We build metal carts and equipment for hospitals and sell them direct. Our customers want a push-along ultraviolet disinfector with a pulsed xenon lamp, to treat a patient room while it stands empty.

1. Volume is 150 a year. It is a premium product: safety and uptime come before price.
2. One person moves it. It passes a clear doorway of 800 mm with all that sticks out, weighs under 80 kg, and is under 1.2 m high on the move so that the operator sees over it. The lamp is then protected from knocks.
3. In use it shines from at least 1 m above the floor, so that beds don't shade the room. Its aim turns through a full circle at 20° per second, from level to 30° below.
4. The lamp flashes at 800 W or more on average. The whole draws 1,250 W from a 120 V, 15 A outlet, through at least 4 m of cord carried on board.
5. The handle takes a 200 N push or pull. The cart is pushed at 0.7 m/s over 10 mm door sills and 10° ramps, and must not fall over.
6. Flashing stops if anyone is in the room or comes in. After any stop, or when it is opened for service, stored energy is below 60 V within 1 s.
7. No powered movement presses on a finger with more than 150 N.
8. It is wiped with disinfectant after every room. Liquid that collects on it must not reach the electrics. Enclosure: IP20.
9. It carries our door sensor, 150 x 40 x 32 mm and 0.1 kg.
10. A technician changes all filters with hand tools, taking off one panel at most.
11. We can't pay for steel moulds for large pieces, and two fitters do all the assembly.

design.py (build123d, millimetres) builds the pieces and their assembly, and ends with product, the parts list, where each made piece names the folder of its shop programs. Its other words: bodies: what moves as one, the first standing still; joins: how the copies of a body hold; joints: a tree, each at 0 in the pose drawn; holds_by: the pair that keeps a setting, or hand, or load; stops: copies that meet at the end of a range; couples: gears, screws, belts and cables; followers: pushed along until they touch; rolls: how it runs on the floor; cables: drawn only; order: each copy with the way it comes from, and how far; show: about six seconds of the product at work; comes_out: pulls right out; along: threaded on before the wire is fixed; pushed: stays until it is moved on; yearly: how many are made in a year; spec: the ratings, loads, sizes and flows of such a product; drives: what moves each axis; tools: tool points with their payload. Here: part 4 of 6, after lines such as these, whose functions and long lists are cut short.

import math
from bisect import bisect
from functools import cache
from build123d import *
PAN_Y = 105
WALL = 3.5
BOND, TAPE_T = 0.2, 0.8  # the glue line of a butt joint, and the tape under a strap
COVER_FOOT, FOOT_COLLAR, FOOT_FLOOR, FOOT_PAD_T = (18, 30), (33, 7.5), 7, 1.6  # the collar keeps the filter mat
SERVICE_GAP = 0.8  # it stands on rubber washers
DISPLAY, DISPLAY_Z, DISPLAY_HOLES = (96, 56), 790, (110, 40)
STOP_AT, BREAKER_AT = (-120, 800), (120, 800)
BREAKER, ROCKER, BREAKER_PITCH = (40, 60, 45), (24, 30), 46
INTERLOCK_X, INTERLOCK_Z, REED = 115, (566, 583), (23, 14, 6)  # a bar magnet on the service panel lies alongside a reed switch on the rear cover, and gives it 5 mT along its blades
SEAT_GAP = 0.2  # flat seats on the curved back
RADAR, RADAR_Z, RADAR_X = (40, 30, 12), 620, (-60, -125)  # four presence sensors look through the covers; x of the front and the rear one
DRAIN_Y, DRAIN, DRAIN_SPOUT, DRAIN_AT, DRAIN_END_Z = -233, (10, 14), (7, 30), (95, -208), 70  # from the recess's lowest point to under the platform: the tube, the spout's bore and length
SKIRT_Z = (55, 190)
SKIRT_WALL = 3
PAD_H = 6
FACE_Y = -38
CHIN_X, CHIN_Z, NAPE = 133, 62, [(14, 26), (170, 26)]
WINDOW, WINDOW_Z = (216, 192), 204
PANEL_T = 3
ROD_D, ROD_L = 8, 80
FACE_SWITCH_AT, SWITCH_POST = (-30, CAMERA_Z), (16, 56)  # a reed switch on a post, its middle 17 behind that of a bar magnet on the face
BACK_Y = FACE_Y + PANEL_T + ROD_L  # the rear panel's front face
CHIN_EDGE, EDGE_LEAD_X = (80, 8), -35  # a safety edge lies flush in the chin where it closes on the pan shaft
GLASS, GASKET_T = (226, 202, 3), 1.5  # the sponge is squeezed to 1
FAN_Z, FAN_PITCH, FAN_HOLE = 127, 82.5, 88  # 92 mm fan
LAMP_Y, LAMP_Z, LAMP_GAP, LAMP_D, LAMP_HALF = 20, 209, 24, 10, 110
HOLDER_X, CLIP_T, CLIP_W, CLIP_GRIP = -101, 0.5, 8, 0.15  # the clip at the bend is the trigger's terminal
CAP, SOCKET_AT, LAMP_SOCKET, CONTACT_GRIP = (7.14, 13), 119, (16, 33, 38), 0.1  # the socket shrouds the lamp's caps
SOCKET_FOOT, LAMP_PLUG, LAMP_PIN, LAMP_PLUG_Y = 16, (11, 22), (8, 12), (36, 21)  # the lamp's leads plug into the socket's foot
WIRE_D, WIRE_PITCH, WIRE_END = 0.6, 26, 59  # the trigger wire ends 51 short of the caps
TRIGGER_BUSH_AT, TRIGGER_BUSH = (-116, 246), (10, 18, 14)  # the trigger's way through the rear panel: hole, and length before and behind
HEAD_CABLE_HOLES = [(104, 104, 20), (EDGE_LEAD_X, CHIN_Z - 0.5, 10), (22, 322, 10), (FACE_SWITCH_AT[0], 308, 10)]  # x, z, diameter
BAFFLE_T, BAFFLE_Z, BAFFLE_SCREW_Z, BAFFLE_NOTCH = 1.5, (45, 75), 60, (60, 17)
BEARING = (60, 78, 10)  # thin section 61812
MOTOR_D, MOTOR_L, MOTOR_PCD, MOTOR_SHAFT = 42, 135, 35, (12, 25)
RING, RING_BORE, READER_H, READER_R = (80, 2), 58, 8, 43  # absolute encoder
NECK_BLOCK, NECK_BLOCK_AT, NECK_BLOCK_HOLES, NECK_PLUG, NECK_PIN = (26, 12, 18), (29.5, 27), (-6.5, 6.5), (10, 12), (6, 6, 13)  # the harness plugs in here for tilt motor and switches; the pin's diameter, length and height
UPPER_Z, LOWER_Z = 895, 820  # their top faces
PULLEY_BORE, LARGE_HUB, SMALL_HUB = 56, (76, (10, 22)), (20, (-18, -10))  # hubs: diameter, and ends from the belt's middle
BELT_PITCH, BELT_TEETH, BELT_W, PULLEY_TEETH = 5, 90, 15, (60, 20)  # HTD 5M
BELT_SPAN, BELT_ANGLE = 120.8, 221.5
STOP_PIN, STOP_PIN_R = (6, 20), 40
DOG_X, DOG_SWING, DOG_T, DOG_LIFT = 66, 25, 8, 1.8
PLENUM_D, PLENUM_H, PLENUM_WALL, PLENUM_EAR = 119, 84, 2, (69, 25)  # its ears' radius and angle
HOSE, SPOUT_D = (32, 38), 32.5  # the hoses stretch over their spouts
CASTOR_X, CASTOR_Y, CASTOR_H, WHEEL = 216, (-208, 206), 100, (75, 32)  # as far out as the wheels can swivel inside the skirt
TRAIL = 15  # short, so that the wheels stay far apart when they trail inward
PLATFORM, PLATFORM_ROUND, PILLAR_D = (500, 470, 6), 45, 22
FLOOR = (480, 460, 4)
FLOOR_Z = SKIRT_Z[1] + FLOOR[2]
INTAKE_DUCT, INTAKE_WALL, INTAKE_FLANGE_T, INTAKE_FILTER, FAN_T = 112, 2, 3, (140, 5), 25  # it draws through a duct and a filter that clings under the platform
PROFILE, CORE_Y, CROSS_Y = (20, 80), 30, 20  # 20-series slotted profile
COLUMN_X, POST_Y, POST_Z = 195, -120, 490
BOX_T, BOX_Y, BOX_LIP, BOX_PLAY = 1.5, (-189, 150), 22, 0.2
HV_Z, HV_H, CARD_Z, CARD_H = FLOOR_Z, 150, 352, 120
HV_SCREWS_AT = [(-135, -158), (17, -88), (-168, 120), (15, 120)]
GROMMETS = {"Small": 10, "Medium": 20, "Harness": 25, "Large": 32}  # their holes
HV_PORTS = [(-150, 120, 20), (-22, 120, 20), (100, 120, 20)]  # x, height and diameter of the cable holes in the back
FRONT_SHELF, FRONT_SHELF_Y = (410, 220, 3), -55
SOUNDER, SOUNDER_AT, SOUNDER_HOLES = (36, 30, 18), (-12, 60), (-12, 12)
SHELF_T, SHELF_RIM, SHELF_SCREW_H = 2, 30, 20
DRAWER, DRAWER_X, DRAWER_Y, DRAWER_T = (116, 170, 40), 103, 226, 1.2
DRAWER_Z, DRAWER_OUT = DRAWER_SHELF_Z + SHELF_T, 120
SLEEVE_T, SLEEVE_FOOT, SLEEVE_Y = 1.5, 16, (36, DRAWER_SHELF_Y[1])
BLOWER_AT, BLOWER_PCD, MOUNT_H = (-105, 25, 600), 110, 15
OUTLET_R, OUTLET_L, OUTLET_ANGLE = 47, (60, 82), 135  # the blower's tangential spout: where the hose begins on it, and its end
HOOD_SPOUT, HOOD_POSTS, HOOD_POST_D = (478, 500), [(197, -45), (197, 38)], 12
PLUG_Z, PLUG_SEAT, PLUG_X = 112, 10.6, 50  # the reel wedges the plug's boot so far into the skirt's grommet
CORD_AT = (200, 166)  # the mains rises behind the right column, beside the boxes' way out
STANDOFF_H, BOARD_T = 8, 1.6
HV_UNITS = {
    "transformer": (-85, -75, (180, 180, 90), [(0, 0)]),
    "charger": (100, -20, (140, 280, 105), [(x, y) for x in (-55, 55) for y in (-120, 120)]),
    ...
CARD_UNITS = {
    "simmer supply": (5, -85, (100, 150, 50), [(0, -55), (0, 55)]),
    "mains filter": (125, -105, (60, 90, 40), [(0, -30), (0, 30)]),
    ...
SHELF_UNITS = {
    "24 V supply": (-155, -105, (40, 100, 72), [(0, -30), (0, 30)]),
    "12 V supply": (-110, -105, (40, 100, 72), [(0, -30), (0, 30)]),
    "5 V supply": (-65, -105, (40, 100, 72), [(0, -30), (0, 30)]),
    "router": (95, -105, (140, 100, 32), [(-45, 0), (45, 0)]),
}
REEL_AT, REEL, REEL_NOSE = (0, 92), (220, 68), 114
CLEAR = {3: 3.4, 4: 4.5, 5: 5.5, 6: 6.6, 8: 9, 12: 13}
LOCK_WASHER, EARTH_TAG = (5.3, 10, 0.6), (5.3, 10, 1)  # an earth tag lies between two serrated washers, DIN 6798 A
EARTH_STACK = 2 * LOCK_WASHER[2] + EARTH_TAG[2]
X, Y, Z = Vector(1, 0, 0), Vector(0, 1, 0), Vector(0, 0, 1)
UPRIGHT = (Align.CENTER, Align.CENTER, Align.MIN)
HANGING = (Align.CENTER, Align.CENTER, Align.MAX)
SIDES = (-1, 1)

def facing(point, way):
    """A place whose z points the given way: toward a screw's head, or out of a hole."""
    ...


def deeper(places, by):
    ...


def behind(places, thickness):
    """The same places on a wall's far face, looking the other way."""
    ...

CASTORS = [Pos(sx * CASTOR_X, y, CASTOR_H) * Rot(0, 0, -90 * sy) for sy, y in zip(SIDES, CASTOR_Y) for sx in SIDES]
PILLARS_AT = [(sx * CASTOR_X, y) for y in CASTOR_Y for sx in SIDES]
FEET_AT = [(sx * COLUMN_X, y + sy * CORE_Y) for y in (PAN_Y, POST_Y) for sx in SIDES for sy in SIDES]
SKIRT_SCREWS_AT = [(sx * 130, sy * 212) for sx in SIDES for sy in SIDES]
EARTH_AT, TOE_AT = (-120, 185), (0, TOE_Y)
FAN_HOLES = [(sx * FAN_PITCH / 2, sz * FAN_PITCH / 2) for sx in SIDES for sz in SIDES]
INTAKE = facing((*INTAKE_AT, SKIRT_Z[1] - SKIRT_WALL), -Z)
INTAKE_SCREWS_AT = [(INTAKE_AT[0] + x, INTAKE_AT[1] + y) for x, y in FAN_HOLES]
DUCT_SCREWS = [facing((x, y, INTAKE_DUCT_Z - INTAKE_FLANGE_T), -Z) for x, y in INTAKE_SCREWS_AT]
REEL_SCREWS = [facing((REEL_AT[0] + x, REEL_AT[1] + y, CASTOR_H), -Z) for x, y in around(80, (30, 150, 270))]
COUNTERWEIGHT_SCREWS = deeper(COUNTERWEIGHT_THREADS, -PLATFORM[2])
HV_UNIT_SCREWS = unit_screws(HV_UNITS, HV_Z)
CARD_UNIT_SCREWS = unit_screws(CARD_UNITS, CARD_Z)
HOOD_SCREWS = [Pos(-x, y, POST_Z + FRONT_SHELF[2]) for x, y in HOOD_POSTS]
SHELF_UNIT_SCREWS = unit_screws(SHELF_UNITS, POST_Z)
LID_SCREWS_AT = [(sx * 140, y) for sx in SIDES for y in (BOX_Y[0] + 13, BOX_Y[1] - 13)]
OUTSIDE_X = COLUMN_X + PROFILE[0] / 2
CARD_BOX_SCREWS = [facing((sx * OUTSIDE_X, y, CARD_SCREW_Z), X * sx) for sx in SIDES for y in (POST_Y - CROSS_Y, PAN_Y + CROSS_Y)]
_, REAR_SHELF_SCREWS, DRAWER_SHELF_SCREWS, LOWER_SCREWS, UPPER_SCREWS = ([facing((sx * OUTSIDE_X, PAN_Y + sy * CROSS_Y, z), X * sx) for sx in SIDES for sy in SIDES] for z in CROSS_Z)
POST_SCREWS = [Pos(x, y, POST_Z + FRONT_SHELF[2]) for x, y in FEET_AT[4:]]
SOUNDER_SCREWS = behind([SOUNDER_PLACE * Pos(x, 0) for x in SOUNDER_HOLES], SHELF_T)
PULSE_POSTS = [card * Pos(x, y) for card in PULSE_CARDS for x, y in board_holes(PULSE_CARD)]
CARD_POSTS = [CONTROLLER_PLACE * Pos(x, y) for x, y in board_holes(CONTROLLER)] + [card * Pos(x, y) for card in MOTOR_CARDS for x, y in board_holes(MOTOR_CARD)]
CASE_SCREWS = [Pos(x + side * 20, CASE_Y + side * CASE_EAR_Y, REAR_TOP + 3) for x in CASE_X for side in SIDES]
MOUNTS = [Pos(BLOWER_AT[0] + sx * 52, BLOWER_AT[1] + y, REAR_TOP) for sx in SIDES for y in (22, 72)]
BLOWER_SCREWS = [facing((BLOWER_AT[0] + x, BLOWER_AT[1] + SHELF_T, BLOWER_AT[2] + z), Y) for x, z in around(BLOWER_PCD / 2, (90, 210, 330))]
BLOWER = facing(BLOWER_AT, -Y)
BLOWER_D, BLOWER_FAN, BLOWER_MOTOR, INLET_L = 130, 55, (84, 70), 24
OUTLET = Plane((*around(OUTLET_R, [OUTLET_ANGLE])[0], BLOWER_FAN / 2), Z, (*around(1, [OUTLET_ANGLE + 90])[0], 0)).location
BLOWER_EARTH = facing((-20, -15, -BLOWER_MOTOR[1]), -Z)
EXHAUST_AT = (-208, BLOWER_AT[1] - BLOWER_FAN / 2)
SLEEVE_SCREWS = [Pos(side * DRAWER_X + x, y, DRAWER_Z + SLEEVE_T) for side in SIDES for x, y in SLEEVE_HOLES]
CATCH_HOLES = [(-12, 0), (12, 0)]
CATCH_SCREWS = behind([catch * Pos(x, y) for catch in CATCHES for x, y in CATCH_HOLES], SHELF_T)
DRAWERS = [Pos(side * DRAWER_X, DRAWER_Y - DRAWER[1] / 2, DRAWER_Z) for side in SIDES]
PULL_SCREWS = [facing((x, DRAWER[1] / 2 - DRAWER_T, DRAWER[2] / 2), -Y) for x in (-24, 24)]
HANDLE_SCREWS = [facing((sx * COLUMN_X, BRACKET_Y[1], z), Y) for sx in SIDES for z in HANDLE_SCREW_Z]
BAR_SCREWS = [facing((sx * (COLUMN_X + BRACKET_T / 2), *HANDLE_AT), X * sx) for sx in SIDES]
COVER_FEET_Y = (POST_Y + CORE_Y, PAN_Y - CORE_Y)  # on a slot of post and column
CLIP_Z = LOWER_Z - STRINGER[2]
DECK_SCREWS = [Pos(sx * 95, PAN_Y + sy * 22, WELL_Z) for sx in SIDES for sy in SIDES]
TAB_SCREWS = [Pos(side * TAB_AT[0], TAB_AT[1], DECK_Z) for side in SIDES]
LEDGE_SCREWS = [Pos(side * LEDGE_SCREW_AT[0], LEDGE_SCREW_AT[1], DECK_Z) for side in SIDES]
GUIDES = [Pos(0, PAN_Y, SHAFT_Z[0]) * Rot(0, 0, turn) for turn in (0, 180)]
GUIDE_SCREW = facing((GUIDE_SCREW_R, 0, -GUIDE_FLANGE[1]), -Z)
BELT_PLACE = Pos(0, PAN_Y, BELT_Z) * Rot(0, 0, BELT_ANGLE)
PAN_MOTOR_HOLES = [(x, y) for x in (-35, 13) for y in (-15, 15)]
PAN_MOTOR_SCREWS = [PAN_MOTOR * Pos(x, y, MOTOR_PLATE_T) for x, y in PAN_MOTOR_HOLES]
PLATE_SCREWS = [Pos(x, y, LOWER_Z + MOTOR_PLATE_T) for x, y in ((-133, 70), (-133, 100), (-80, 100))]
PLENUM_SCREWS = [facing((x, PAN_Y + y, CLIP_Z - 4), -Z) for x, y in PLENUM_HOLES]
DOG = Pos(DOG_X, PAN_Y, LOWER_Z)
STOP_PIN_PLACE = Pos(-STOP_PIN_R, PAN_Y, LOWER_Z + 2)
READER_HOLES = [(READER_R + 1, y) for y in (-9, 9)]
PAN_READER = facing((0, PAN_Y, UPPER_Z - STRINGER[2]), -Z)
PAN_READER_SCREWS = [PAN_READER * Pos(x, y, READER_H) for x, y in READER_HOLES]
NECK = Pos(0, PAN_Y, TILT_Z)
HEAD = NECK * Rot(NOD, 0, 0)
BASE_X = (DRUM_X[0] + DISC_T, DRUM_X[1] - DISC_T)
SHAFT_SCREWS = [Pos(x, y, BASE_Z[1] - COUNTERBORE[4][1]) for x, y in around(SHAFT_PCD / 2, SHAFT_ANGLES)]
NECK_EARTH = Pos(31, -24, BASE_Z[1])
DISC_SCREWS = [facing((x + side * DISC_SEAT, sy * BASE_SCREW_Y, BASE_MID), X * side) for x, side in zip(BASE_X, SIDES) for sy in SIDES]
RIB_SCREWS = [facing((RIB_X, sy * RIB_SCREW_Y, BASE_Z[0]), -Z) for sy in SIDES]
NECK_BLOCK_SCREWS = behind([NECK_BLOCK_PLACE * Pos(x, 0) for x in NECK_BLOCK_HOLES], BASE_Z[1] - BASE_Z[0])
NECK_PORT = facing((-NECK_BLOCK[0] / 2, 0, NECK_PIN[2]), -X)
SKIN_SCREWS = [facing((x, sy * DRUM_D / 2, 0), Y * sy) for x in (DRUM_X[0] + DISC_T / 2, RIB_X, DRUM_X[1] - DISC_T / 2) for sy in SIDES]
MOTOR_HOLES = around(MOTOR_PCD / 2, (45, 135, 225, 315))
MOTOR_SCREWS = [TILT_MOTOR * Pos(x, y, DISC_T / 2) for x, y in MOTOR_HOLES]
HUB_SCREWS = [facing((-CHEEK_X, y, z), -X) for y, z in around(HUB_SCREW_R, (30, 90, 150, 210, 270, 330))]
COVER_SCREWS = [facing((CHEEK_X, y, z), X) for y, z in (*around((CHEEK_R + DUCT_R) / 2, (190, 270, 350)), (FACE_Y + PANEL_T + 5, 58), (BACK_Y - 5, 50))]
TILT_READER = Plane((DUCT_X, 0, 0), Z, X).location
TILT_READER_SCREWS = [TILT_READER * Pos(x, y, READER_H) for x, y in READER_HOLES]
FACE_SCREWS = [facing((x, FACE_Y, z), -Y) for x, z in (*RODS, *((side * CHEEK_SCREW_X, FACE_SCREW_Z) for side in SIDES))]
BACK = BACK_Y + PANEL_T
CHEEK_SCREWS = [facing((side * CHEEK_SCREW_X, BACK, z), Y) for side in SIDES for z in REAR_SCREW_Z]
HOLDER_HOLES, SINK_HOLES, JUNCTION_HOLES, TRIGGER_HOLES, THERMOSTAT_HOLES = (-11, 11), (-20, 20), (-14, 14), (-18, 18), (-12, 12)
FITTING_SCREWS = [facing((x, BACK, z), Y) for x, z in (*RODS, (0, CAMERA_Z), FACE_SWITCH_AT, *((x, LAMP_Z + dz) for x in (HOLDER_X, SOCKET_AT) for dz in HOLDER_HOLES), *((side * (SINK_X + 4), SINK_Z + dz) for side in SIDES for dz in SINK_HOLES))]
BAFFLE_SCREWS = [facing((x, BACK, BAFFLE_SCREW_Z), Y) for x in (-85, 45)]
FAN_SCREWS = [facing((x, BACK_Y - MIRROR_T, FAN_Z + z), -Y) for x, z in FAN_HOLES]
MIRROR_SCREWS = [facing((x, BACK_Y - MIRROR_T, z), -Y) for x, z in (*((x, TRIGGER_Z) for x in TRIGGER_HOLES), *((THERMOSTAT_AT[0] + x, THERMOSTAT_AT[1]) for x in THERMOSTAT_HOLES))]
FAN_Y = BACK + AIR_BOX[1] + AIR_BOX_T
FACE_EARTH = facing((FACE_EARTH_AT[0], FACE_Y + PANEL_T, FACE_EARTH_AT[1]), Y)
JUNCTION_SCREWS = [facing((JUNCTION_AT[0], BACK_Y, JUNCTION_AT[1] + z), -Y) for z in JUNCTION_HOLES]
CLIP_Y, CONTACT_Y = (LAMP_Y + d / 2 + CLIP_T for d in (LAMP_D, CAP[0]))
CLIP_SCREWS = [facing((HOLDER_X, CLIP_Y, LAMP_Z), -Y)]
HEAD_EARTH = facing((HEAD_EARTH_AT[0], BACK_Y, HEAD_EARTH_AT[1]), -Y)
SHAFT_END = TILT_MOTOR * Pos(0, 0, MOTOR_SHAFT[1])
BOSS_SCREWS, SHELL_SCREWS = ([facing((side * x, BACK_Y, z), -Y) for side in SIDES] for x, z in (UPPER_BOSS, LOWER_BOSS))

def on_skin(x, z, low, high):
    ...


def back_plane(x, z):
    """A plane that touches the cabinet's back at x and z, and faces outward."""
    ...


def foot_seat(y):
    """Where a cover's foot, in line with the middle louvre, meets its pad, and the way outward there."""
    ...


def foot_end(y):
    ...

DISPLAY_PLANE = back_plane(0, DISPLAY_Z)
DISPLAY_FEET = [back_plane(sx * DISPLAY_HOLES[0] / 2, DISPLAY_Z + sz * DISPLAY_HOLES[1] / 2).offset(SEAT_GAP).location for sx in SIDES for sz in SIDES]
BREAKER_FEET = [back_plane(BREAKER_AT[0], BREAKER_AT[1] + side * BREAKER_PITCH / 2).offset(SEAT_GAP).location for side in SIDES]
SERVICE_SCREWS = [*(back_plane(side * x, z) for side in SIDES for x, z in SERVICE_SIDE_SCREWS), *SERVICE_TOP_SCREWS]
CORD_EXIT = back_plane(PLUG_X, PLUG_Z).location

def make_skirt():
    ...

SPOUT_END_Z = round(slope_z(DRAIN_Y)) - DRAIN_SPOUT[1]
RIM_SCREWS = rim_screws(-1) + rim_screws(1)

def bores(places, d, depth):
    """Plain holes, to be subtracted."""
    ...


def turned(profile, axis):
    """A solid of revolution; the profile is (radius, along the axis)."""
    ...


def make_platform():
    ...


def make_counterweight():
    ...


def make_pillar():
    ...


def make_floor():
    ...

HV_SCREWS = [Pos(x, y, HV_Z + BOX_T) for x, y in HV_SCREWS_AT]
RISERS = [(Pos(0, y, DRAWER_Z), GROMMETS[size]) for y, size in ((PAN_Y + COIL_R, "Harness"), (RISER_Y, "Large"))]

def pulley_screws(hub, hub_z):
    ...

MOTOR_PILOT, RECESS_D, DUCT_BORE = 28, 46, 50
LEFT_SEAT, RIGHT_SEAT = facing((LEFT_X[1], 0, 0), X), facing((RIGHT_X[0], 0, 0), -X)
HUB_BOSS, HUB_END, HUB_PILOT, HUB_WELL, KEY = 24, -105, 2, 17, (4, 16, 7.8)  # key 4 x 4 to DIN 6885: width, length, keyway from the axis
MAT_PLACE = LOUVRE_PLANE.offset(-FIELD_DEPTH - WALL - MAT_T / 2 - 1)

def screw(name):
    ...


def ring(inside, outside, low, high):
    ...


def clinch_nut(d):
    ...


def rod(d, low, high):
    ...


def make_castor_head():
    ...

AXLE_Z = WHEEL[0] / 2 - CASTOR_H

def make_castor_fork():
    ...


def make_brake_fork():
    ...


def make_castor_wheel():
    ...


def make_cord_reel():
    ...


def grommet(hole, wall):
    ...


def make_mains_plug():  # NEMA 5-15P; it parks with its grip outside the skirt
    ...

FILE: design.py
def make_sounder():
    with BuildPart() as sounder:
        add(potted(SOUNDER, [(x, 0) for x in SOUNDER_HOLES]))
        add(bores([Pos(0, 0, SOUNDER[2])], 6, 4), mode=Mode.SUBTRACT)
    return sounder.part


def make_intake_filter():
    with BuildPart() as frame:
        with BuildSketch():
            RectangleRounded(INTAKE_FILTER[0], INTAKE_FILTER[0], 8)
        extrude(amount=-INTAKE_FILTER[1])
        with Locations((0, 0, -INTAKE_FILTER[1])), GridLocations(INTAKE_DUCT / 2, INTAKE_DUCT / 2, 2, 2):
            Box(INTAKE_DUCT / 2 - 3, INTAKE_DUCT / 2 - 3, 2, align=UPRIGHT, mode=Mode.SUBTRACT)
    return frame.part


def make_drain_tube():
    top = (0, DRAIN_Y, SPOUT_END_Z + 12)
    with BuildPart() as tube:
        with BuildLine() as way:
            FilletPolyline(top, (0, DRAIN_Y, 590), (*DRAIN_AT, 430), (*DRAIN_AT, DRAIN_END_Z), radius=60)
        with BuildSketch(Plane(top)):
            Circle(DRAIN[1] / 2)
            Circle(DRAIN[0] / 2, mode=Mode.SUBTRACT)
        sweep(path=way.wire())
    return tube.part


def push_plug(hole, grip, head):
    """A blanking plug or push rivet: a low head on z = 0, and a barb behind the wall."""
    r = hole / 2
    return turned([(0, -grip - 2), (r - 0.5, -grip - 2), (r + 0.5, -grip), (r, -grip), (r, 0), (head / 2, 0), (head / 2 - 0.8, 1.2), (0, 1.2)], Axis.Z)


def lead_plug(grip, pin):
    """A plug on a lead: its grip stands on z = 0, and its pin points to -z."""
    return turned([(0, -pin[1]), (pin[0] / 2, -pin[1]), (pin[0] / 2, 0), (grip[0] / 2, 0), (grip[0] / 2, grip[1] - 2), (grip[0] / 2 - 1, grip[1]), (0, grip[1])], Axis.Z)


def make_reed_switch():
    with BuildPart() as switch:
        with BuildSketch():
            RectangleRounded(*REED[:2], 1.5)
        extrude(amount=-REED[2])
    return switch.part


def make_magnet_tape():
    with BuildPart() as tape:
        Box(*REED[:2], TAPE_T, align=UPRIGHT)
    return tape.part


BREAKER_PLANE = back_plane(*BREAKER_AT)
BREAKER_THREADS = deeper(BREAKER_FEET, WALL + 2 * SEAT_GAP)


def make_breaker():
    with BuildPart() as breaker:
        with BuildSketch(BREAKER_PLANE.offset(-WALL - 2 * SEAT_GAP)):
            RectangleRounded(*BREAKER[:2], 2)
        extrude(amount=-BREAKER[2])
        with BuildSketch(BREAKER_PLANE.offset(-WALL - 2 * SEAT_GAP)):
            RectangleRounded(*ROCKER, 3)
        extrude(amount=WALL + 6)
        split(bisect_by=Plane(BREAKER_PLANE.location * Pos(0, 0, 3) * Rot(10, 0, 0)), keep=Keep.BOTTOM)
        add(bores(deeper(BREAKER_THREADS, -0.2), 4, 9.2), mode=Mode.SUBTRACT)
    return breaker.part


UNITS = {**HV_UNITS, **CARD_UNITS, **SHELF_UNITS}


def unit(name):
    """A cased electrical unit, standing on its tapped feet."""
    _, _, (wide, long, high), holes = UNITS[name]
    with BuildPart() as case:
        if name in ("transformer", "choke"):
            Cylinder(wide / 2, high, align=UPRIGHT)
            fillet(case.edges().filter_by(GeomType.CIRCLE), wide / 10)
            with Locations((0, 0, high)):
                Cylinder(wide / 5, 4, align=HANGING, mode=Mode.SUBTRACT)
        else:
            with BuildSketch():
                RectangleRounded(wide, long, 8 if name in ("capacitor", "router") else 2)
            extrude(amount=high)
        if name == "capacitor":
            with Locations((-25, 0, high), (25, 0, high)):
                Cone(11, 8, 12, align=UPRIGHT)
                Cylinder(3, 20, align=UPRIGHT)
        if name == "router":
            with Locations((-55, -40, high), (55, -40, high)):
                Cylinder(4, 90, align=UPRIGHT)
        if name in ("charger", "bleed resistor") or name.endswith("supply"):
            with Locations((0, 0, high)), GridLocations(0, 10, 1, long // 10 - 1):
                Box(wide - 10, 4, 3, align=HANGING, mode=Mode.SUBTRACT)
        if name in ("contactor", "drive relay", "dump relay", "terminal block"):
            with Locations((0, 0, high)), GridLocations(0, long, 1, 2):
                Box(wide, long / 2.5, 8, align=HANGING, mode=Mode.SUBTRACT)
        add(bores([facing((x, y, 0), -Z) for x, y in holes], 6 if name == "transformer" else 4, 12), mode=Mode.SUBTRACT)
    return case.part


def unit_place(name):
    return Pos(*UNITS[name][:2], HV_Z + BOX_T if name in HV_UNITS else CARD_Z + BOX_T if name in CARD_UNITS else POST_Z + FRONT_SHELF[2])


BLOWER_HOLES = [tuple((BLOWER.inverse() * p).position)[:2] for p in BLOWER_SCREWS]


def make_blower():
    r, motor, inlet = BLOWER_D / 2, BLOWER_MOTOR[0] / 2, SPOUT_D / 2
    with BuildPart() as blower:
        add(turned([(0, -BLOWER_MOTOR[1]), (motor - 8, -BLOWER_MOTOR[1]), (motor, 8 - BLOWER_MOTOR[1]), (motor, 0), (r, 0), (r, BLOWER_FAN - 6), (r - 6, BLOWER_FAN), (inlet, BLOWER_FAN), (inlet, BLOWER_FAN + INLET_L), (inlet - 1.5, BLOWER_FAN + INLET_L), (inlet - 1.5, 20), (0, 20)], Axis.Z))
        with Locations((0, 0, -28)), PolarLocations(motor, 8):
            Box(10, 14, 28, mode=Mode.SUBTRACT)  # the motor's own cooling
        add(rod(SPOUT_D, 0, OUTLET_L[1]).moved(OUTLET))
        add(rod(SPOUT_D - 3, 0, OUTLET_L[1]).moved(OUTLET), mode=Mode.SUBTRACT)
        add(bores([BLOWER_EARTH], 5, 9), mode=Mode.SUBTRACT)
        add(bores([facing((x, y, 0), -Z) for x, y in BLOWER_HOLES], 4, 10), mode=Mode.SUBTRACT)
    return blower.part


def make_rubber_mount():
    with BuildPart() as mount:
        Cylinder(15 / 2, MOUNT_H, align=UPRIGHT)
        add(bores([facing((0, 0, 0), -Z), Pos(0, 0, MOUNT_H)], 4, 6.8), mode=Mode.SUBTRACT)
    return mount.part


HOSE_TOP = CLIP_Z - PLENUM_H - 2
INLET_Y = BLOWER_AT[1] - BLOWER_FAN - 2


def make_hose():
    x, _, z = BLOWER_AT
    turn_y = INLET_Y - INLET_L - 4
    with BuildPart() as hose:
        with BuildLine() as way:
            FilletPolyline((0, PAN_Y, HOSE_TOP), (0, PAN_Y, z), (0, turn_y, z), radius=55)
            ThreePointArc((0, turn_y, z), (x / 2, turn_y + x / 2, z), (x, turn_y, z))
            Line((x, turn_y, z), (x, INLET_Y, z))
        with BuildSketch(Plane((0, PAN_Y, HOSE_TOP))):
            Circle(HOSE[1] / 2)
            Circle(HOSE[0] / 2, mode=Mode.SUBTRACT)
        sweep(path=way.wire())
    return hose.part


def make_exhaust_hose():
    start = Plane(BLOWER * OUTLET * Pos(0, 0, OUTLET_L[0]))
    knee = start.origin + start.z_dir * ((EXHAUST_AT[0] - start.origin.X) / start.z_dir.X)
    with BuildPart() as hose:
        with BuildLine() as way:
            FilletPolyline(start.origin, knee, (*EXHAUST_AT, HOOD_SPOUT[0]), radius=40)
        with BuildSketch(start):
            Circle(HOSE[1] / 2)
            Circle(HOSE[0] / 2, mode=Mode.SUBTRACT)
        sweep(path=way.wire())
    return hose.part


def make_hose_clip():
    with BuildPart() as clip:
        add(ring(HOSE[1], HOSE[1] + 1.6, -4.5, 4.5))
        with Locations((HOSE[1] / 2 + 4.2, 0, 0)):
            Cylinder(4, 18, rotation=(90, 0, 0))
    return clip.part


def make_catch():
    with BuildPart() as catch:
        Box(40, 16, 14, align=UPRIGHT)
        add(bores([facing((x, y, 0), -Z) for x, y in CATCH_HOLES], 3, 8), mode=Mode.SUBTRACT)
    return catch.part


def make_drawer_pull():
    y, z = DRAWER[1] / 2, DRAWER[2] / 2
    with BuildPart() as pull:
        with BuildLine() as bow:
            FilletPolyline((-24, y, z), (-24, y + 22, z), (24, y + 22, z), (24, y, z), radius=8)
        with BuildSketch(Plane((-24, y, z), X, Y)):
            Circle(7 / 2)
        sweep(path=bow.wire())
        add(bores(deeper(PULL_SCREWS, DRAWER_T), 3, 7), mode=Mode.SUBTRACT)
    return pull.part


DISPLAY_THREADS = behind(deeper(DISPLAY_FEET, -0.05), 0)


def make_display():
    with BuildPart() as display:
        with BuildSketch(DISPLAY_PLANE.offset(0.2)):
            RectangleRounded(DISPLAY_HOLES[0] + 10, DISPLAY[1] + 10, 4)
        extrude(amount=7)
        with BuildSketch(DISPLAY_PLANE.offset(7.2)):
            Rectangle(DISPLAY[0] - 18, DISPLAY[1] - 14)
        extrude(amount=-1, mode=Mode.SUBTRACT)
        with BuildSketch(DISPLAY_PLANE.offset(0.2)):
            RectangleRounded(DISPLAY[0] - 1, DISPLAY[1] - 1, 4)
        extrude(amount=-22)
        add(bores(DISPLAY_THREADS, 8, 4))
        add(bores(deeper(DISPLAY_THREADS, -0.02), 3, 6), mode=Mode.SUBTRACT)
    return display.part


def make_stop_button():
    return turned([(0, -16), (11, -16), (11, 0.1), (15, 0.1), (15, 3), (12, 3), (12, 6), (0, 7)], Axis.Z)


def make_stop_contacts():
    with BuildPart() as block:
        Cylinder(15, 13, align=HANGING)
        with Locations((0, 0, -13)):
            Box(20, 20, 26, align=HANGING)
        Cylinder(11, 13, align=HANGING, mode=Mode.SUBTRACT)
    return block.part


def bearing_outer(bore, outside, wide):
    r, lip, seal = outside / 2, (0.35 * bore + 0.65 * outside) / 2, (0.65 * bore + 0.35 * outside) / 2 + 0.1
    return turned([(r, 0.3), (r - 0.3, 0), (lip, 0), (lip, 0.5), (seal, 0.5), (seal, wide - 0.5), (lip, wide - 0.5), (lip, wide), (r - 0.3, wide), (r, wide - 0.3)], Axis.Z)


def bearing_inner(bore, outside, wide):
    r, lip = bore / 2, (0.65 * bore + 0.35 * outside) / 2
    return turned([(r, 0.3), (r + 0.3, 0), (lip, 0), (lip, wide), (r + 0.3, wide), (r, wide - 0.3)], Axis.Z)


def make_shoulder_screw():  # ISO 7379, 6 x 10, M5
    with BuildPart() as part:
        add(turned([(0, -9.5), (2, -9.5), (2.5, -9), (2.5, -2.4), (1.93, -2.4), (1.93, 0), (3, 0), (3, 10), (5, 10), (5, 14.1), (4.6, 14.5), (0, 14.5)], Axis.Z))
        with BuildSketch(Plane.XY.offset(14.5)):
            RegularPolygon(3 / 2, 6, major_radius=False)
        extrude(amount=-2.4, mode=Mode.SUBTRACT)
    return part.part


BELT_LAND, BELT_BACK, BELT_TOOTH = 0.57, 1.17, [(0.58, 1.94), (1.07, 1.61), (1.44, 0.97), (1.8, 0)]  # HTD 5M
PULLEY_R = [teeth * BELT_PITCH / (2 * math.pi) for teeth in PULLEY_TEETH]
BELT_LEAN = math.asin((PULLEY_R[0] - PULLEY_R[1]) / BELT_SPAN)
BELT_RUN = BELT_SPAN * math.cos(BELT_LEAN)
PULLEY_FACE, PULLEY_RIM = 17, 1.5


def on_belt(s, h):
    """The point s along the loop, clockwise from the top of the large pulley, and h outside the pitch line."""
    (r1, r2), a = PULLEY_R, BELT_LEAN
    if s < BELT_RUN:
        return (r1 + h) * math.sin(a) + s * math.cos(a), (r1 + h) * math.cos(a) - s * math.sin(a)
    s -= BELT_RUN
    if s < r2 * (math.pi - 2 * a):
        return BELT_SPAN + (r2 + h) * math.sin(a + s / r2), (r2 + h) * math.cos(a + s / r2)
    s -= r2 * (math.pi - 2 * a)
    if s < BELT_RUN:
        return BELT_SPAN + (r2 + h) * math.sin(a) - s * math.cos(a), -(r2 + h) * math.cos(a) - s * math.sin(a)
    return (r1 + h) * math.sin(a - (s - BELT_RUN) / r1), -(r1 + h) * math.cos(a - (s - BELT_RUN) / r1)


def make_belt():
    half = [(u, -BELT_LAND - depth) for u, depth in BELT_TOOTH]
    inside = [on_belt((k + 0.5) * BELT_PITCH + u, h) for k in range(BELT_TEETH) for u, h in [(-u, h) for u, h in half[::-1]] + half]
    (x1, y1), (x2, y2) = on_belt(0, BELT_BACK), on_belt(BELT_RUN, BELT_BACK)
    with BuildPart() as belt:
        with BuildLine() as back:
            Line((x1, y1), (x2, y2))
            ThreePointArc((x2, y2), (BELT_SPAN + PULLEY_R[1] + BELT_BACK, 0), (x2, -y2))
            Line((x2, -y2), (x1, -y1))
            ThreePointArc((x1, -y1), (-PULLEY_R[0] - BELT_BACK, 0), (x1, y1))
        extrude(Face(back.wire(), [Wire.make_polygon(inside)]), amount=BELT_W, dir=Z)
    return belt.part


def pulley(k, bore, hub, hub_z, set_screw):
    """A flanged pulley, its teeth centred on z = 0, with two set screws in its hub."""
    r, face = PULLEY_R[k] - BELT_LAND, PULLEY_FACE / 2
    mesh = math.pi / 2 - BELT_LEAN + (BELT_PITCH / 2, -((BELT_PITCH / 2 - BELT_RUN) % BELT_PITCH))[k] / PULLEY_R[k]
    with BuildSketch() as groove:
        Polygon((0.3, 1.7), (-2.16, 1.5), (-2.16, -1.5), (0.3, -1.7), align=None)
        fillet(groove.vertices().sort_by(Axis.X)[:2], 1.4)
    with BuildPart() as part:
        with BuildSketch():
            Circle(r)
            with PolarLocations(r, PULLEY_TEETH[k], math.degrees(mesh)):
                add(groove.sketch, mode=Mode.SUBTRACT)
        extrude(amount=face, both=True)
        add([rod(2 * r + 5, face, face + PULLEY_RIM), rod(2 * r + 5, -face - PULLEY_RIM, -face), rod(hub, *hub_z)])
        Cylinder(bore / 2, 80, mode=Mode.SUBTRACT)
        add(bores(pulley_screws(hub, hub_z), set_screw, hub / 2 - 2), mode=Mode.SUBTRACT)
    return part.part


def make_large_pulley():
    with BuildPart() as part:
        add(pulley(0, PULLEY_BORE, *LARGE_HUB, 5))
        add(rod(STOP_PIN[0], 0, STOP_PIN[1]).moved(BELT_PLACE.inverse() * STOP_PIN_PLACE), mode=Mode.SUBTRACT)
    return part.part


def make_small_pulley():
    return pulley(1, 8, *SMALL_HUB, 4)


def set_screw(d, length):
    with BuildPart() as part:
        add(turned([(0, -length), (0.38 * d, -length), (d / 2, 0.12 * d - length), (d / 2, 0), (0, 0)], Axis.Z))
        with BuildSketch():
            RegularPolygon(d / 4, 6, major_radius=False)
        extrude(amount=-2, mode=Mode.SUBTRACT)
    return part.part


def make_pan_motor():
    with BuildPart() as motor:
        with Locations((-11, 0, 0)):
            Box(58, 40, 33, align=HANGING)
        fillet(motor.edges().filter_by(Axis.Z), 3)
        with Locations((-69, 0, -16.5)):
            Cylinder(31.5 / 2, 58, rotation=(0, 90, 0))
        Cylinder(13 / 2, 1, align=UPRIGHT)
        Cylinder(8.1 / 2, 40, mode=Mode.SUBTRACT)
        add(bores([Pos(x, y) for x, y in PAN_MOTOR_HOLES], 4, 6), mode=Mode.SUBTRACT)
    return motor.part


def make_pan_motor_shaft():
    with BuildPart() as shaft:
        add(rod(8, -19.9, 27))
        with Locations((-3, 0, 3)):
            Box(4, 10, 24, align=(Align.MAX, Align.CENTER, Align.MIN), mode=Mode.SUBTRACT)
    return shaft.part


def make_tilt_motor():
    r = MOTOR_D / 2
    with BuildPart() as motor:
        add(turned([(6.05, -20), (6.05, 2), (MOTOR_PILOT / 2 - 0.02, 2), (MOTOR_PILOT / 2 - 0.02, 0), (r, 0), (r, -70), (r - 1, -70), (r - 1, -112), (r - 3, -112), (r - 3, -MOTOR_L), (0, -MOTOR_L), (0, -20)], Axis.Z))
        add(bores([Pos(x, y) for x, y in MOTOR_HOLES], 4, 9), mode=Mode.SUBTRACT)
    return motor.part


KEY_AT = MOTOR_SHAFT[1] - 1 - KEY[1] / 2


def make_key():
    with BuildPart() as key:
        with BuildSketch(Plane.YZ.offset(MOTOR_SHAFT[0] / 2 - 2.5)):
            with Locations((0, KEY_AT)):
                SlotOverall(KEY[1], KEY[0], rotation=90)
        extrude(amount=KEY[0])
    return key.part


def make_tilt_motor_shaft():
    with BuildPart() as shaft:
        add([rod(MOTOR_SHAFT[0] - 0.02, -19.9, MOTOR_SHAFT[1]), rod(15, 2.1, BASE_X[0] - HUB_END)])
        add(make_key(), mode=Mode.SUBTRACT)
        add(bores([Pos(0, 0, MOTOR_SHAFT[1])], 5, 12.5), mode=Mode.SUBTRACT)  # DIN 332 DR M5
    return shaft.part


def make_encoder_reader():
    with BuildPart() as reader:
        with Locations((READER_R - 2, 0, 0)):
            Box(12, 26, READER_H, align=UPRIGHT)
        with Locations(*READER_HOLES):
            Cylinder(CLEAR[3] / 2, 3 * READER_H, mode=Mode.SUBTRACT)
    return reader.part


def make_limit_switch():
    with BuildPart() as switch:
        add(rod(5, -24, 0))
    return switch.part


def make_lamp():
    half = LAMP_GAP / 2
    with BuildPart() as lamp:
        with BuildLine() as way:
            Line((LAMP_HALF, 0, half), (-LAMP_HALF, 0, half))
            ThreePointArc((-LAMP_HALF, 0, half), (-LAMP_HALF - half, 0, 0), (-LAMP_HALF, 0, -half))
            Line((-LAMP_HALF, 0, -half), (LAMP_HALF, 0, -half))
        with BuildSketch(Plane((LAMP_HALF, 0, half), Y, X)):
            Circle(LAMP_D / 2)
        sweep(path=way.wire())
        with Locations(*(facing((LAMP_HALF, 0, side * half), X) for side in SIDES)):
            Cylinder(CAP[0] / 2, CAP[1], align=UPRIGHT)
    return lamp.part

def make_trigger_wire():  # wound on a leg of the lamp, from the clip on
    with BuildPart() as wire:
        with BuildLine():
            coil = Helix(WIRE_PITCH, WIRE_END - HOLDER_X - CLIP_W / 2, (LAMP_D + WIRE_D) / 2)
        with BuildSketch(Plane(coil @ 0, z_dir=coil % 0)):
            Circle(WIRE_D / 2)
        sweep(is_frenet=True)
    return wire.part


HOLDER_THREADS = [facing((0, BACK_Y, z), Y) for z in HOLDER_HOLES]
CLIP_THREAD = facing((0, CLIP_Y + CLIP_T, 0), -Y)


def make_lamp_holder():
    with BuildPart() as holder:
        with Locations((0, BACK_Y, 0)):
            Box(10, BACK_Y - CLIP_Y - CLIP_T, LAMP_GAP + 14, align=(Align.CENTER, Align.MAX, Align.CENTER))
        add(bores(HOLDER_THREADS, 4, 10), mode=Mode.SUBTRACT)
        add(bores([CLIP_THREAD], 3, 8), mode=Mode.SUBTRACT)
    return holder.part


LAMP_PORTS = [facing((0, y, -LAMP_SOCKET[2] / 2 - SOCKET_FOOT), -Z) for y in LAMP_PLUG_Y]


def make_lamp_socket():
    with BuildPart() as socket:
        with Locations((0, BACK_Y, LAMP_SOCKET[2] / 2)):
            Box(*LAMP_SOCKET[:2], LAMP_SOCKET[2] + SOCKET_FOOT, align=(Align.CENTER, Align.MAX, Align.MAX))
        add(bores(LAMP_PORTS, *LAMP_PIN), mode=Mode.SUBTRACT)
        with BuildSketch(Plane.YZ):
            with Locations(*((CONTACT_Y + CLIP_T, side * LAMP_GAP / 2) for side in SIDES)):
                Rectangle(20, CAP[0] + 3, align=(Align.MAX, Align.CENTER))
        extrude(amount=LAMP_SOCKET[0], both=True, mode=Mode.SUBTRACT)
        add(bores(HOLDER_THREADS, 4, 10), mode=Mode.SUBTRACT)
    return socket.part


def make_lamp_contact():
    with BuildPart() as contact:
        with BuildSketch(Plane.YZ):
            with Locations((CONTACT_Y + CLIP_T / 2, 0)):
                Rectangle(CLIP_T, CAP[0])
            with Locations((LAMP_Y, 0)):
                Circle(CAP[0] / 2 + CLIP_T + 0.1)
                Circle(CAP[0] / 2 - CONTACT_GRIP, mode=Mode.SUBTRACT)
                Rectangle(CAP[0], CAP[0] - 0.8, align=(Align.MAX, Align.CENTER), mode=Mode.SUBTRACT)
        extrude(amount=CLIP_W / 2, both=True)
    return contact.part


def make_lamp_clip():
    with BuildPart() as clip:
        with BuildSketch(Plane.YZ):
            with Locations((CLIP_Y + CLIP_T / 2, 0)):
                Rectangle(CLIP_T, LAMP_GAP + 4)
            with Locations(*((LAMP_Y, side * LAMP_GAP / 2) for side in SIDES)):
                Circle(LAMP_D / 2 + CLIP_T + 0.1)
                Circle(LAMP_D / 2 - CLIP_GRIP, mode=Mode.SUBTRACT)
                Rectangle(LAMP_D, LAMP_D - 1.2, align=(Align.MAX, Align.CENTER), mode=Mode.SUBTRACT)
        extrude(amount=CLIP_W / 2, both=True)
        add(bores([CLIP_THREAD * Pos(0, 0, 1)], CLEAR[3], 2), mode=Mode.SUBTRACT)
    return clip.part


def make_fan():
    with BuildPart() as fan:
        with BuildSketch():
            RectangleRounded(92, 92, 5)
            Circle(FAN_HOLE / 2, mode=Mode.SUBTRACT)
            with Locations(*FAN_HOLES):
                Circle(2, mode=Mode.SUBTRACT)
        extrude(amount=FAN_T)
        with BuildSketch(Plane.XY.offset(22)):
            Circle(15)
            Rectangle(90, 3, rotation=45)
            Rectangle(90, 3, rotation=-45)
        extrude(amount=3)
        add(rod(4, 8, 22))
    return fan.part


def make_fan_rotor():
    with BuildPart() as rotor:
        add(rod(30, 3, 21.8))
        with Locations((0, 0, 12)), PolarLocations(28, 7):
            Box(28, 16, 1.2, rotation=(55, 0, 0))
        add(rod(4.1, 7.9, 22), mode=Mode.SUBTRACT)
    return rotor.part


def make_camera():
    return turned([(0, ROD_L + 2.5), (3, ROD_L + 2.5), (3, ROD_L - 0.2), (8, ROD_L - 0.2), (8, 0), (2, 0), (2, 9), (0, 9)], Axis.Z)


def potted(size, holes):
    with BuildPart() as block:
        with BuildSketch():
            RectangleRounded(*size[:2], 3)
        extrude(amount=size[2])
        add(bores([facing((x, y, 0), -Z) for x, y in holes], 4, 9), mode=Mode.SUBTRACT)
    return block.part


def make_trigger():
    return potted((52, 34, 28), [(x, 0) for x in TRIGGER_HOLES])


def make_thermostat():
    return potted((36, 18, 14), [(x, 0) for x in THERMOSTAT_HOLES])


def make_junction():
    return potted((26, 44, 20), [(0, z) for z in JUNCTION_HOLES])


def make_neck_block():
    with BuildPart() as block:
        add(potted(NECK_BLOCK, [(x, 0) for x in NECK_BLOCK_HOLES]))
        add(bores([NECK_PORT], *NECK_PIN[:2]), mode=Mode.SUBTRACT)
    return block.part


def make_trigger_bush():
    (hole, before, back), r = TRIGGER_BUSH, TRIGGER_BUSH[0] / 2 - 0.05
    return turned([(0, -PANEL_T - before), (r - 1, -PANEL_T - before), (r, 1 - PANEL_T - before), (r, 0), (hole / 2 + 3, 0), (hole / 2 + 3, 3), (r, 3), (r, back), (0, back)], Axis.Z)


def make_chin_edge():
    with BuildPart() as strip:
        with Locations((0, FACE_Y, CHIN_Z)):
            Box(CHIN_EDGE[0], PANEL_T, CHIN_EDGE[1], align=(Align.CENTER, Align.MIN, Align.MIN))
        fillet(strip.edges().filter_by(Axis.X).group_by(Axis.Z)[0].sort_by(Axis.Y)[0], 2.5)
    return strip.part


def make_window():
    with BuildPart() as glass:
        with BuildSketch():
            RectangleRounded(*GLASS[:2], 3)
        extrude(amount=GLASS[2])
    return glass.part


def make_stow_pad():
    return turned([(0, 0), (7, 0), (6, PAD_H - 1), (5, PAD_H), (0, PAD_H)], Axis.Z)


def in_head(places):
    return [HEAD * place for place in places]


def in_neck(places):
    return [NECK * place for place in places]


def under_floor(spots):
    return [facing((x, y, SKIRT_Z[1]), -Z) for x, y in spots]


SMALL_PULLEY = BELT_PLACE * Pos(BELT_SPAN, 0)
BEARINGS = [Pos(0, PAN_Y, UPPER_Z - BEARING[2]), *(HEAD * seat * Pos(0, 0, -BEARING[2]) for seat in (LEFT_SEAT, RIGHT_SEAT))]
RINGS = [PAN_READER * Pos(0, 0, READER_H + 1), HEAD * TILT_READER * Pos(0, 0, READER_H + 1)]
WINDOW_PLACE = HEAD * Plane((0, FACE_Y + PANEL_T, WINDOW_Z), X, Y).location
FAN_PLACE = HEAD * facing((0, FAN_Y, FAN_Z), Y)
FANS = [FAN_PLACE, INTAKE]
DOG_PLACE = DOG * Pos(0, 0, DOG_LIFT)
REED_PLACE = back_plane(INTERLOCK_X, INTERLOCK_Z[1]).offset(-WALL - SEAT_GAP).location
PANEL_MAGNET = back_plane(INTERLOCK_X, INTERLOCK_Z[0]).offset(SERVICE_GAP - TAPE_T).location
FACE_REED = HEAD * facing((FACE_SWITCH_AT[0], BACK_Y - SWITCH_POST[1], FACE_SWITCH_AT[1]), Y)
FACE_MAGNET = HEAD * facing((FACE_SWITCH_AT[0], FACE_Y + PANEL_T + TAPE_T, FACE_SWITCH_AT[1]), -Y)
FRONT_POINT, FRONT_WAY = on_skin(-RADAR_X[0], RADAR_Z, 0, 1)
RADAR_TAPES = [
    back_plane(RADAR_X[1], RADAR_Z).offset(-WALL - SEAT_GAP).location * Rot(180, 0, 0),
    facing((-FRONT_POINT.X, FRONT_POINT.Y, RADAR_Z), Vector(FRONT_WAY.X, -FRONT_WAY.Y, -FRONT_WAY.Z)) * Pos(0, 0, WALL + SEAT_GAP),
]
REAR_RADAR, FRONT_RADAR = behind(RADAR_TAPES, -TAPE_T - RADAR[2])
RADARS = [facing((OUTSIDE_X, PAN_Y, RADAR_Z), X), REAR_RADAR, facing((-OUTSIDE_X, PAN_Y, RADAR_Z), -X), FRONT_RADAR]  # all four look outward
EARTHS = [Pos(*EARTH_AT, FLOOR_Z), HEAD * HEAD_EARTH, NECK * NECK_EARTH, BLOWER * BLOWER_EARTH, HEAD * FACE_EARTH]
EARTH_SEATS = deeper(EARTHS, -EARTH_STACK)
STOP_PLACE = back_plane(*STOP_AT).offset(SEAT_GAP).location
MATS = [MAT_PLACE.location, Plane(Vector(-MAT_PLACE.origin.X, *tuple(MAT_PLACE.origin)[1:]), Vector(-MAT_PLACE.x_dir.X, *tuple(MAT_PLACE.x_dir)[1:]), Vector(MAT_PLACE.z_dir.X, -MAT_PLACE.z_dir.Y, -MAT_PLACE.z_dir.Z)).location]
FRONT_FEET, REAR_FEET = ([Plane((side * OUTSIDE_X, y, seat.Z), (0, out.Y, out.Z), X * side).location for side in SIDES for seat, out in [foot_seat(y)]] for y in COVER_FEET_Y)
FOOT_PADS = [foot * foot_end(y).location for y, pair in zip(COVER_FEET_Y, (FRONT_FEET, REAR_FEET)) for foot in pair]
FOOT_SEATS = [facing(foot.position, Plane(foot).z_dir) for foot in (*FRONT_FEET, *REAR_FEET)]
HOSE_CLIPS = [Pos(0, PAN_Y, HOSE_TOP - 9) * Rot(0, 0, 180), facing((BLOWER_AT[0], INLET_Y - 10, BLOWER_AT[2]), Y) * Rot(0, 0, 180), BLOWER * OUTLET * Pos(0, 0, OUTLET_L[0] + 12), Pos(*EXHAUST_AT, HOOD_SPOUT[0] + 6) * Rot(0, 0, -90)]
SLEEVES = [Pos(side * DRAWER_X, 0, DRAWER_Z) for side in SIDES]
HV_LID_SCREWS, CARD_LID_SCREWS = ([Pos(x, y, z) for x, y in LID_SCREWS_AT] for z in (HV_Z + HV_H, CARD_Z + CARD_H))

# Each set of screws: its standard size and its places. Those in metal, and the set screws, get medium threadlocker; earth screws are locked by serrated washers, and those through the liner are bedded in sealant.
SCREWS = {
    "Pillar screw": ("ISO7380 M8x20", [Pos(x, y, FLOOR_Z) for x, y in PILLARS_AT]),
    "Skirt screw": ("ISO7380 M5x10", [facing((x, y, SKIRT_Z[1] - SKIRT_WALL), -Z) for x, y in SKIRT_SCREWS_AT]),
    "Intake screw": ("ISO7380 M4x10", [Pos(x, y, SKIRT_Z[1]) for x, y in INTAKE_SCREWS_AT]),
    "Duct screw": ("ISO7380 M4x10", DUCT_SCREWS),
    "Toe screw": ("ISO4762 M5x8", [Pos(*TOE_AT, FLOOR_Z)]),
    "Foot screw": ("ISO4762 M5x20", under_floor(FEET_AT)),
    "Reel screw": ("ISO7380 M5x16", REEL_SCREWS),
    "Counterweight screw": ("ISO7380 M8x20", COUNTERWEIGHT_SCREWS),
    "Earth screw": ("ISO7380 M5x10", EARTH_SEATS[:1]),
    "Transformer screw": ("ISO7380 M6x12", HV_UNIT_SCREWS[:1]),
    "HV unit screw": ("ISO7380 M4x10", HV_UNIT_SCREWS[1:]),
    "HV box screw": ("ISO7380 M5x8", HV_SCREWS),
    "HV lid screw": ("ISO7380 M4x6", HV_LID_SCREWS),
    "Card unit screw": ("ISO7380 M4x10", CARD_UNIT_SCREWS),
    "Breaker screw": ("ISO7380 M4x10", BREAKER_FEET),
    "Pulse card screw": ("ISO7380 M3x6", deeper(PULSE_POSTS, -BOARD_T)),
    "Card lid screw": ("ISO7380 M4x6", CARD_LID_SCREWS),
    "Card box screw": ("ISO7380 M5x25", CARD_BOX_SCREWS),
    "Shelf unit screw": ("ISO7380 M4x10", SHELF_UNIT_SCREWS),
    "Hood screw": ("ISO7380 M4x10", HOOD_SCREWS),
    "Post screw": ("ISO7380 M5x16", POST_SCREWS),
    "Card screw": ("ISO7380 M3x6", deeper(CARD_POSTS, -BOARD_T)),
    "Case screw": ("ISO7380 M3x8", CASE_SCREWS),
    "Mount screw": ("ISO7380 M4x8", behind(MOUNTS, SHELF_T)),
    "Bracket screw": ("ISO7380 M4x8", deeper(MOUNTS, -MOUNT_H - SHELF_T)),
    "Blower screw": ("ISO7380 M4x10", BLOWER_SCREWS),
    "Blower earth screw": ("ISO7380 M5x10", EARTH_SEATS[3:4]),
    "Sounder screw": ("ISO7380 M4x10", SOUNDER_SCREWS),
    "Rear shelf screw": ("ISO7380 M5x25", REAR_SHELF_SCREWS),
    "Sleeve screw": ("ISO7380 M3x6", SLEEVE_SCREWS),
    "Catch screw": ("ISO7380 M3x8", CATCH_SCREWS),
    "Drawer shelf screw": ("ISO7380 M5x25", DRAWER_SHELF_SCREWS),
    "Pull screw": ("ISO7380 M3x6", [drawer * p for drawer in DRAWERS for p in PULL_SCREWS]),
    "Stringer screw": ("ISO7380 M5x30", [*LOWER_SCREWS, *UPPER_SCREWS]),
    "Pan motor screw": ("ISO7380 M4x8", PAN_MOTOR_SCREWS),
    "Motor plate screw": ("ISO7380 M5x12", PLATE_SCREWS),
    "Plenum screw": ("ISO7380 M4x12", PLENUM_SCREWS),
    "Pan reader screw": ("ISO4762 M3x14", PAN_READER_SCREWS),
    "Deck screw": ("ISO7380 M5x12", DECK_SCREWS),
    "Tab screw": ("ISO7380 M5x20", TAB_SCREWS),
    "Ledge screw": ("ISO7380 M5x20", LEDGE_SCREWS),
    "Rim screw": ("ISO10642 M4x10", RIM_SCREWS),
    "Guide screw": ("ISO7380 M3x8", [guide * GUIDE_SCREW for guide in GUIDES]),
    "Side screw": ("ISO4762 M4x12", deeper(FOOT_SEATS, -FOOT_FLOOR)),
    "Service screw": ("ISO7380 M4x10", [plane.offset(WALL + SERVICE_GAP).location for plane in SERVICE_SCREWS]),
    "Display screw": ("ISO7380 M3x8", behind(DISPLAY_FEET, WALL + 1.5 * SEAT_GAP)),
    "Handle screw": ("ISO4762 M5x100", HANDLE_SCREWS),
    "Bar screw": ("ISO7380 M6x30", BAR_SCREWS),
    "Shaft screw": ("ISO4762 M4x16", in_neck(SHAFT_SCREWS)),
    "Motor disc screw": ("ISO4762 M5x16", in_neck(DISC_SCREWS[:2])),
    "Duct disc screw": ("ISO4762 M5x16", in_neck(DISC_SCREWS[2:])),
    "Neck earth screw": ("ISO7380 M5x12", EARTH_SEATS[2:3]),
    "Neck block screw": ("ISO7380 M4x20", in_neck(NECK_BLOCK_SCREWS)),
    "Rib screw": ("ISO7380 M4x20", in_neck(RIB_SCREWS)),
    "Tilt motor screw": ("ISO4762 M4x12", in_neck(MOTOR_SCREWS)),
    "Skin screw": ("ISO7380 M3x6", in_neck(SKIN_SCREWS)),
    "Hub screw": ("ISO10642 M4x12", in_head(HUB_SCREWS)),
    "Tilt reader screw": ("ISO4762 M3x14", in_head(TILT_READER_SCREWS)),
    "Cover screw": ("ISO10642 M3x8", in_head(COVER_SCREWS)),
    "Fitting screw": ("ISO7380 M4x10", in_head(FITTING_SCREWS)),
    "Baffle screw": ("ISO7380 M4x8", in_head(BAFFLE_SCREWS)),
    "Hub end screw": ("ISO7380 M5x10", [HEAD * SHAFT_END * Pos(0, 0, 1.2)]),
    "Junction screw": ("ISO7380 M4x10", in_head(JUNCTION_SCREWS)),
    "Head earth screw": ("ISO7380 M5x10", EARTH_SEATS[1:2]),
    "Fan screw": ("ISO7380 M4x30", in_head(FAN_SCREWS)),
    "Reflector screw": ("ISO7380 M4x10", in_head(MIRROR_SCREWS)),
    "Clip screw": ("ISO7380 M3x6", in_head(CLIP_SCREWS)),
    "Cheek screw": ("ISO7380 M4x10", in_head(CHEEK_SCREWS)),
    "Face screw": ("ISO7380 M4x10", in_head(FACE_SCREWS)),
    "Shell screw": ("ISO7380 M4x10", in_head(SHELL_SCREWS)),
    "Boss screw": ("ISO7380 M4x10", in_head(BOSS_SCREWS)),
}
# Each set of clinch nuts: its thread, its places, and the sheet that it is pressed into
NUTS = {
    "Floor nut": (5, [*under_floor([*HV_SCREWS_AT, EARTH_AT, TOE_AT]), *(Pos(x, y, FLOOR_Z) for x, y in SKIRT_SCREWS_AT)], "Floor-1"),
    "HV tray nut": (4, behind(HV_LID_SCREWS, 2 * BOX_T), "HV tray-1"),
    "Card tray nut": (4, behind(CARD_LID_SCREWS, 2 * BOX_T), "Card tray-1"),
    "Card lid nut": (5, behind(CARD_BOX_SCREWS, PROFILE[0] + BOX_PLAY + BOX_T), "Card lid-1"),
    "Rear shelf nut": (5, behind(REAR_SHELF_SCREWS, PROFILE[0] + SHELF_T), "Rear shelf-1"),
    "Case nut": (3, behind(CASE_SCREWS, 3 + SHELF_T), "Rear shelf-1"),
    "Drawer shelf nut": (5, behind(DRAWER_SHELF_SCREWS, PROFILE[0] + SHELF_T), "Drawer shelf-1"),
    "Sleeve nut": (3, behind(SLEEVE_SCREWS, SLEEVE_T + SHELF_T), "Drawer shelf-1"),
    "Earth nut": (5, in_head(behind([HEAD_EARTH], PANEL_T)), "Rear panel-1"),
    "Baffle nut": (4, in_head(behind(BAFFLE_SCREWS, PANEL_T + BAFFLE_T)), "Chin baffle-1"),
}

# Each set of grommets: its hole, the wall's thickness, its places, and the sheets that they sit in
HV_HOLES = [(facing((x, BOX_Y[1], HV_Z + up), Y), d) for x, up, d in HV_PORTS]
PANEL_HOLES = [(HEAD * facing((x, BACK, z), Y), d) for x, z, d in HEAD_CABLE_HOLES]
GROMMET_SETS = {
    name: (GROMMETS[size], wall, [place for place, d in holes if d == GROMMETS[size]], sheet)
    for name, size, wall, holes, sheet in (
        ("Floor grommet", "Medium", FLOOR[2], [(Pos(*CORD_AT, FLOOR_Z), GROMMETS["Medium"])], "Floor-1"),
        ("HV grommet", "Medium", BOX_T, HV_HOLES, "HV tray-1"),
        ("Cord grommet", "Medium", SKIRT_WALL, [(CORD_EXIT, GROMMETS["Medium"])], "Skirt-1"),
        ("Harness grommet", "Harness", SHELF_T, RISERS, "Drawer shelf-1"),
        ("Large grommet", "Large", SHELF_T, RISERS, "Drawer shelf-1"),
        ("Head grommet", "Medium", PANEL_T, PANEL_HOLES, "Rear panel-1"),
        ("Small grommet", "Small", PANEL_T, PANEL_HOLES, "Rear panel-1"),
    )
}


def grommets(name):
    return [place * grommet(*GROMMET_SETS[name][:2]) for place in GROMMET_SETS[name][2]]


def screws(name):
    return [place * screw(SCREWS[name][0]) for place in SCREWS[name][1]]


def nuts(name):
    return [place * clinch_nut(NUTS[name][0]) for place in NUTS[name][1]]


def at(places, piece):
    return [place * piece for place in places]


if __name__ == "__main__":
    assembly = Compound(children=[
        Pos() * make_floor(),  # Floor-1
        Pos() * make_platform(),  # Platform-1
        Pos() * make_counterweight(),  # Counterweight-1
        Pos() * make_skirt(),  # Skirt-1
        *at([Pos(x, y, CASTOR_H + PLATFORM[2]) for x, y in PILLARS_AT], make_pillar()),  # Pillar
        *at(CASTORS[:2], make_castor_head()),  # Castor head
        *at(CASTORS[:2], make_castor_fork()),  # Castor fork
        *at([place * Pos(TRAIL, 0, AXLE_Z) for place in CASTORS[:2]], make_castor_wheel()),  # Castor wheel
        *at(CASTORS[2:], make_castor_head()),  # Brake castor head
        *at(CASTORS[2:], make_brake_fork()),  # Brake castor fork
        *at([place * Pos(TRAIL, 0, AXLE_Z) for place in CASTORS[2:]], make_castor_wheel()),  # Brake castor wheel
        Pos(*REEL_AT, CASTOR_H + PLATFORM[2]) * make_cord_reel(),  # Cord reel-1
        CORD_EXIT * Pos(0, 0, -PLUG_SEAT) * make_mains_plug(),  # Mains plug-1
        *at(deeper(EARTHS, -LOCK_WASHER[2]), ring(*EARTH_TAG[:2], 0, EARTH_TAG[2])),  # Earth tag
        *at([*EARTHS, *deeper(EARTH_SEATS, LOCK_WASHER[2])], ring(*LOCK_WASHER[:2], 0, LOCK_WASHER[2])),  # Earth washer
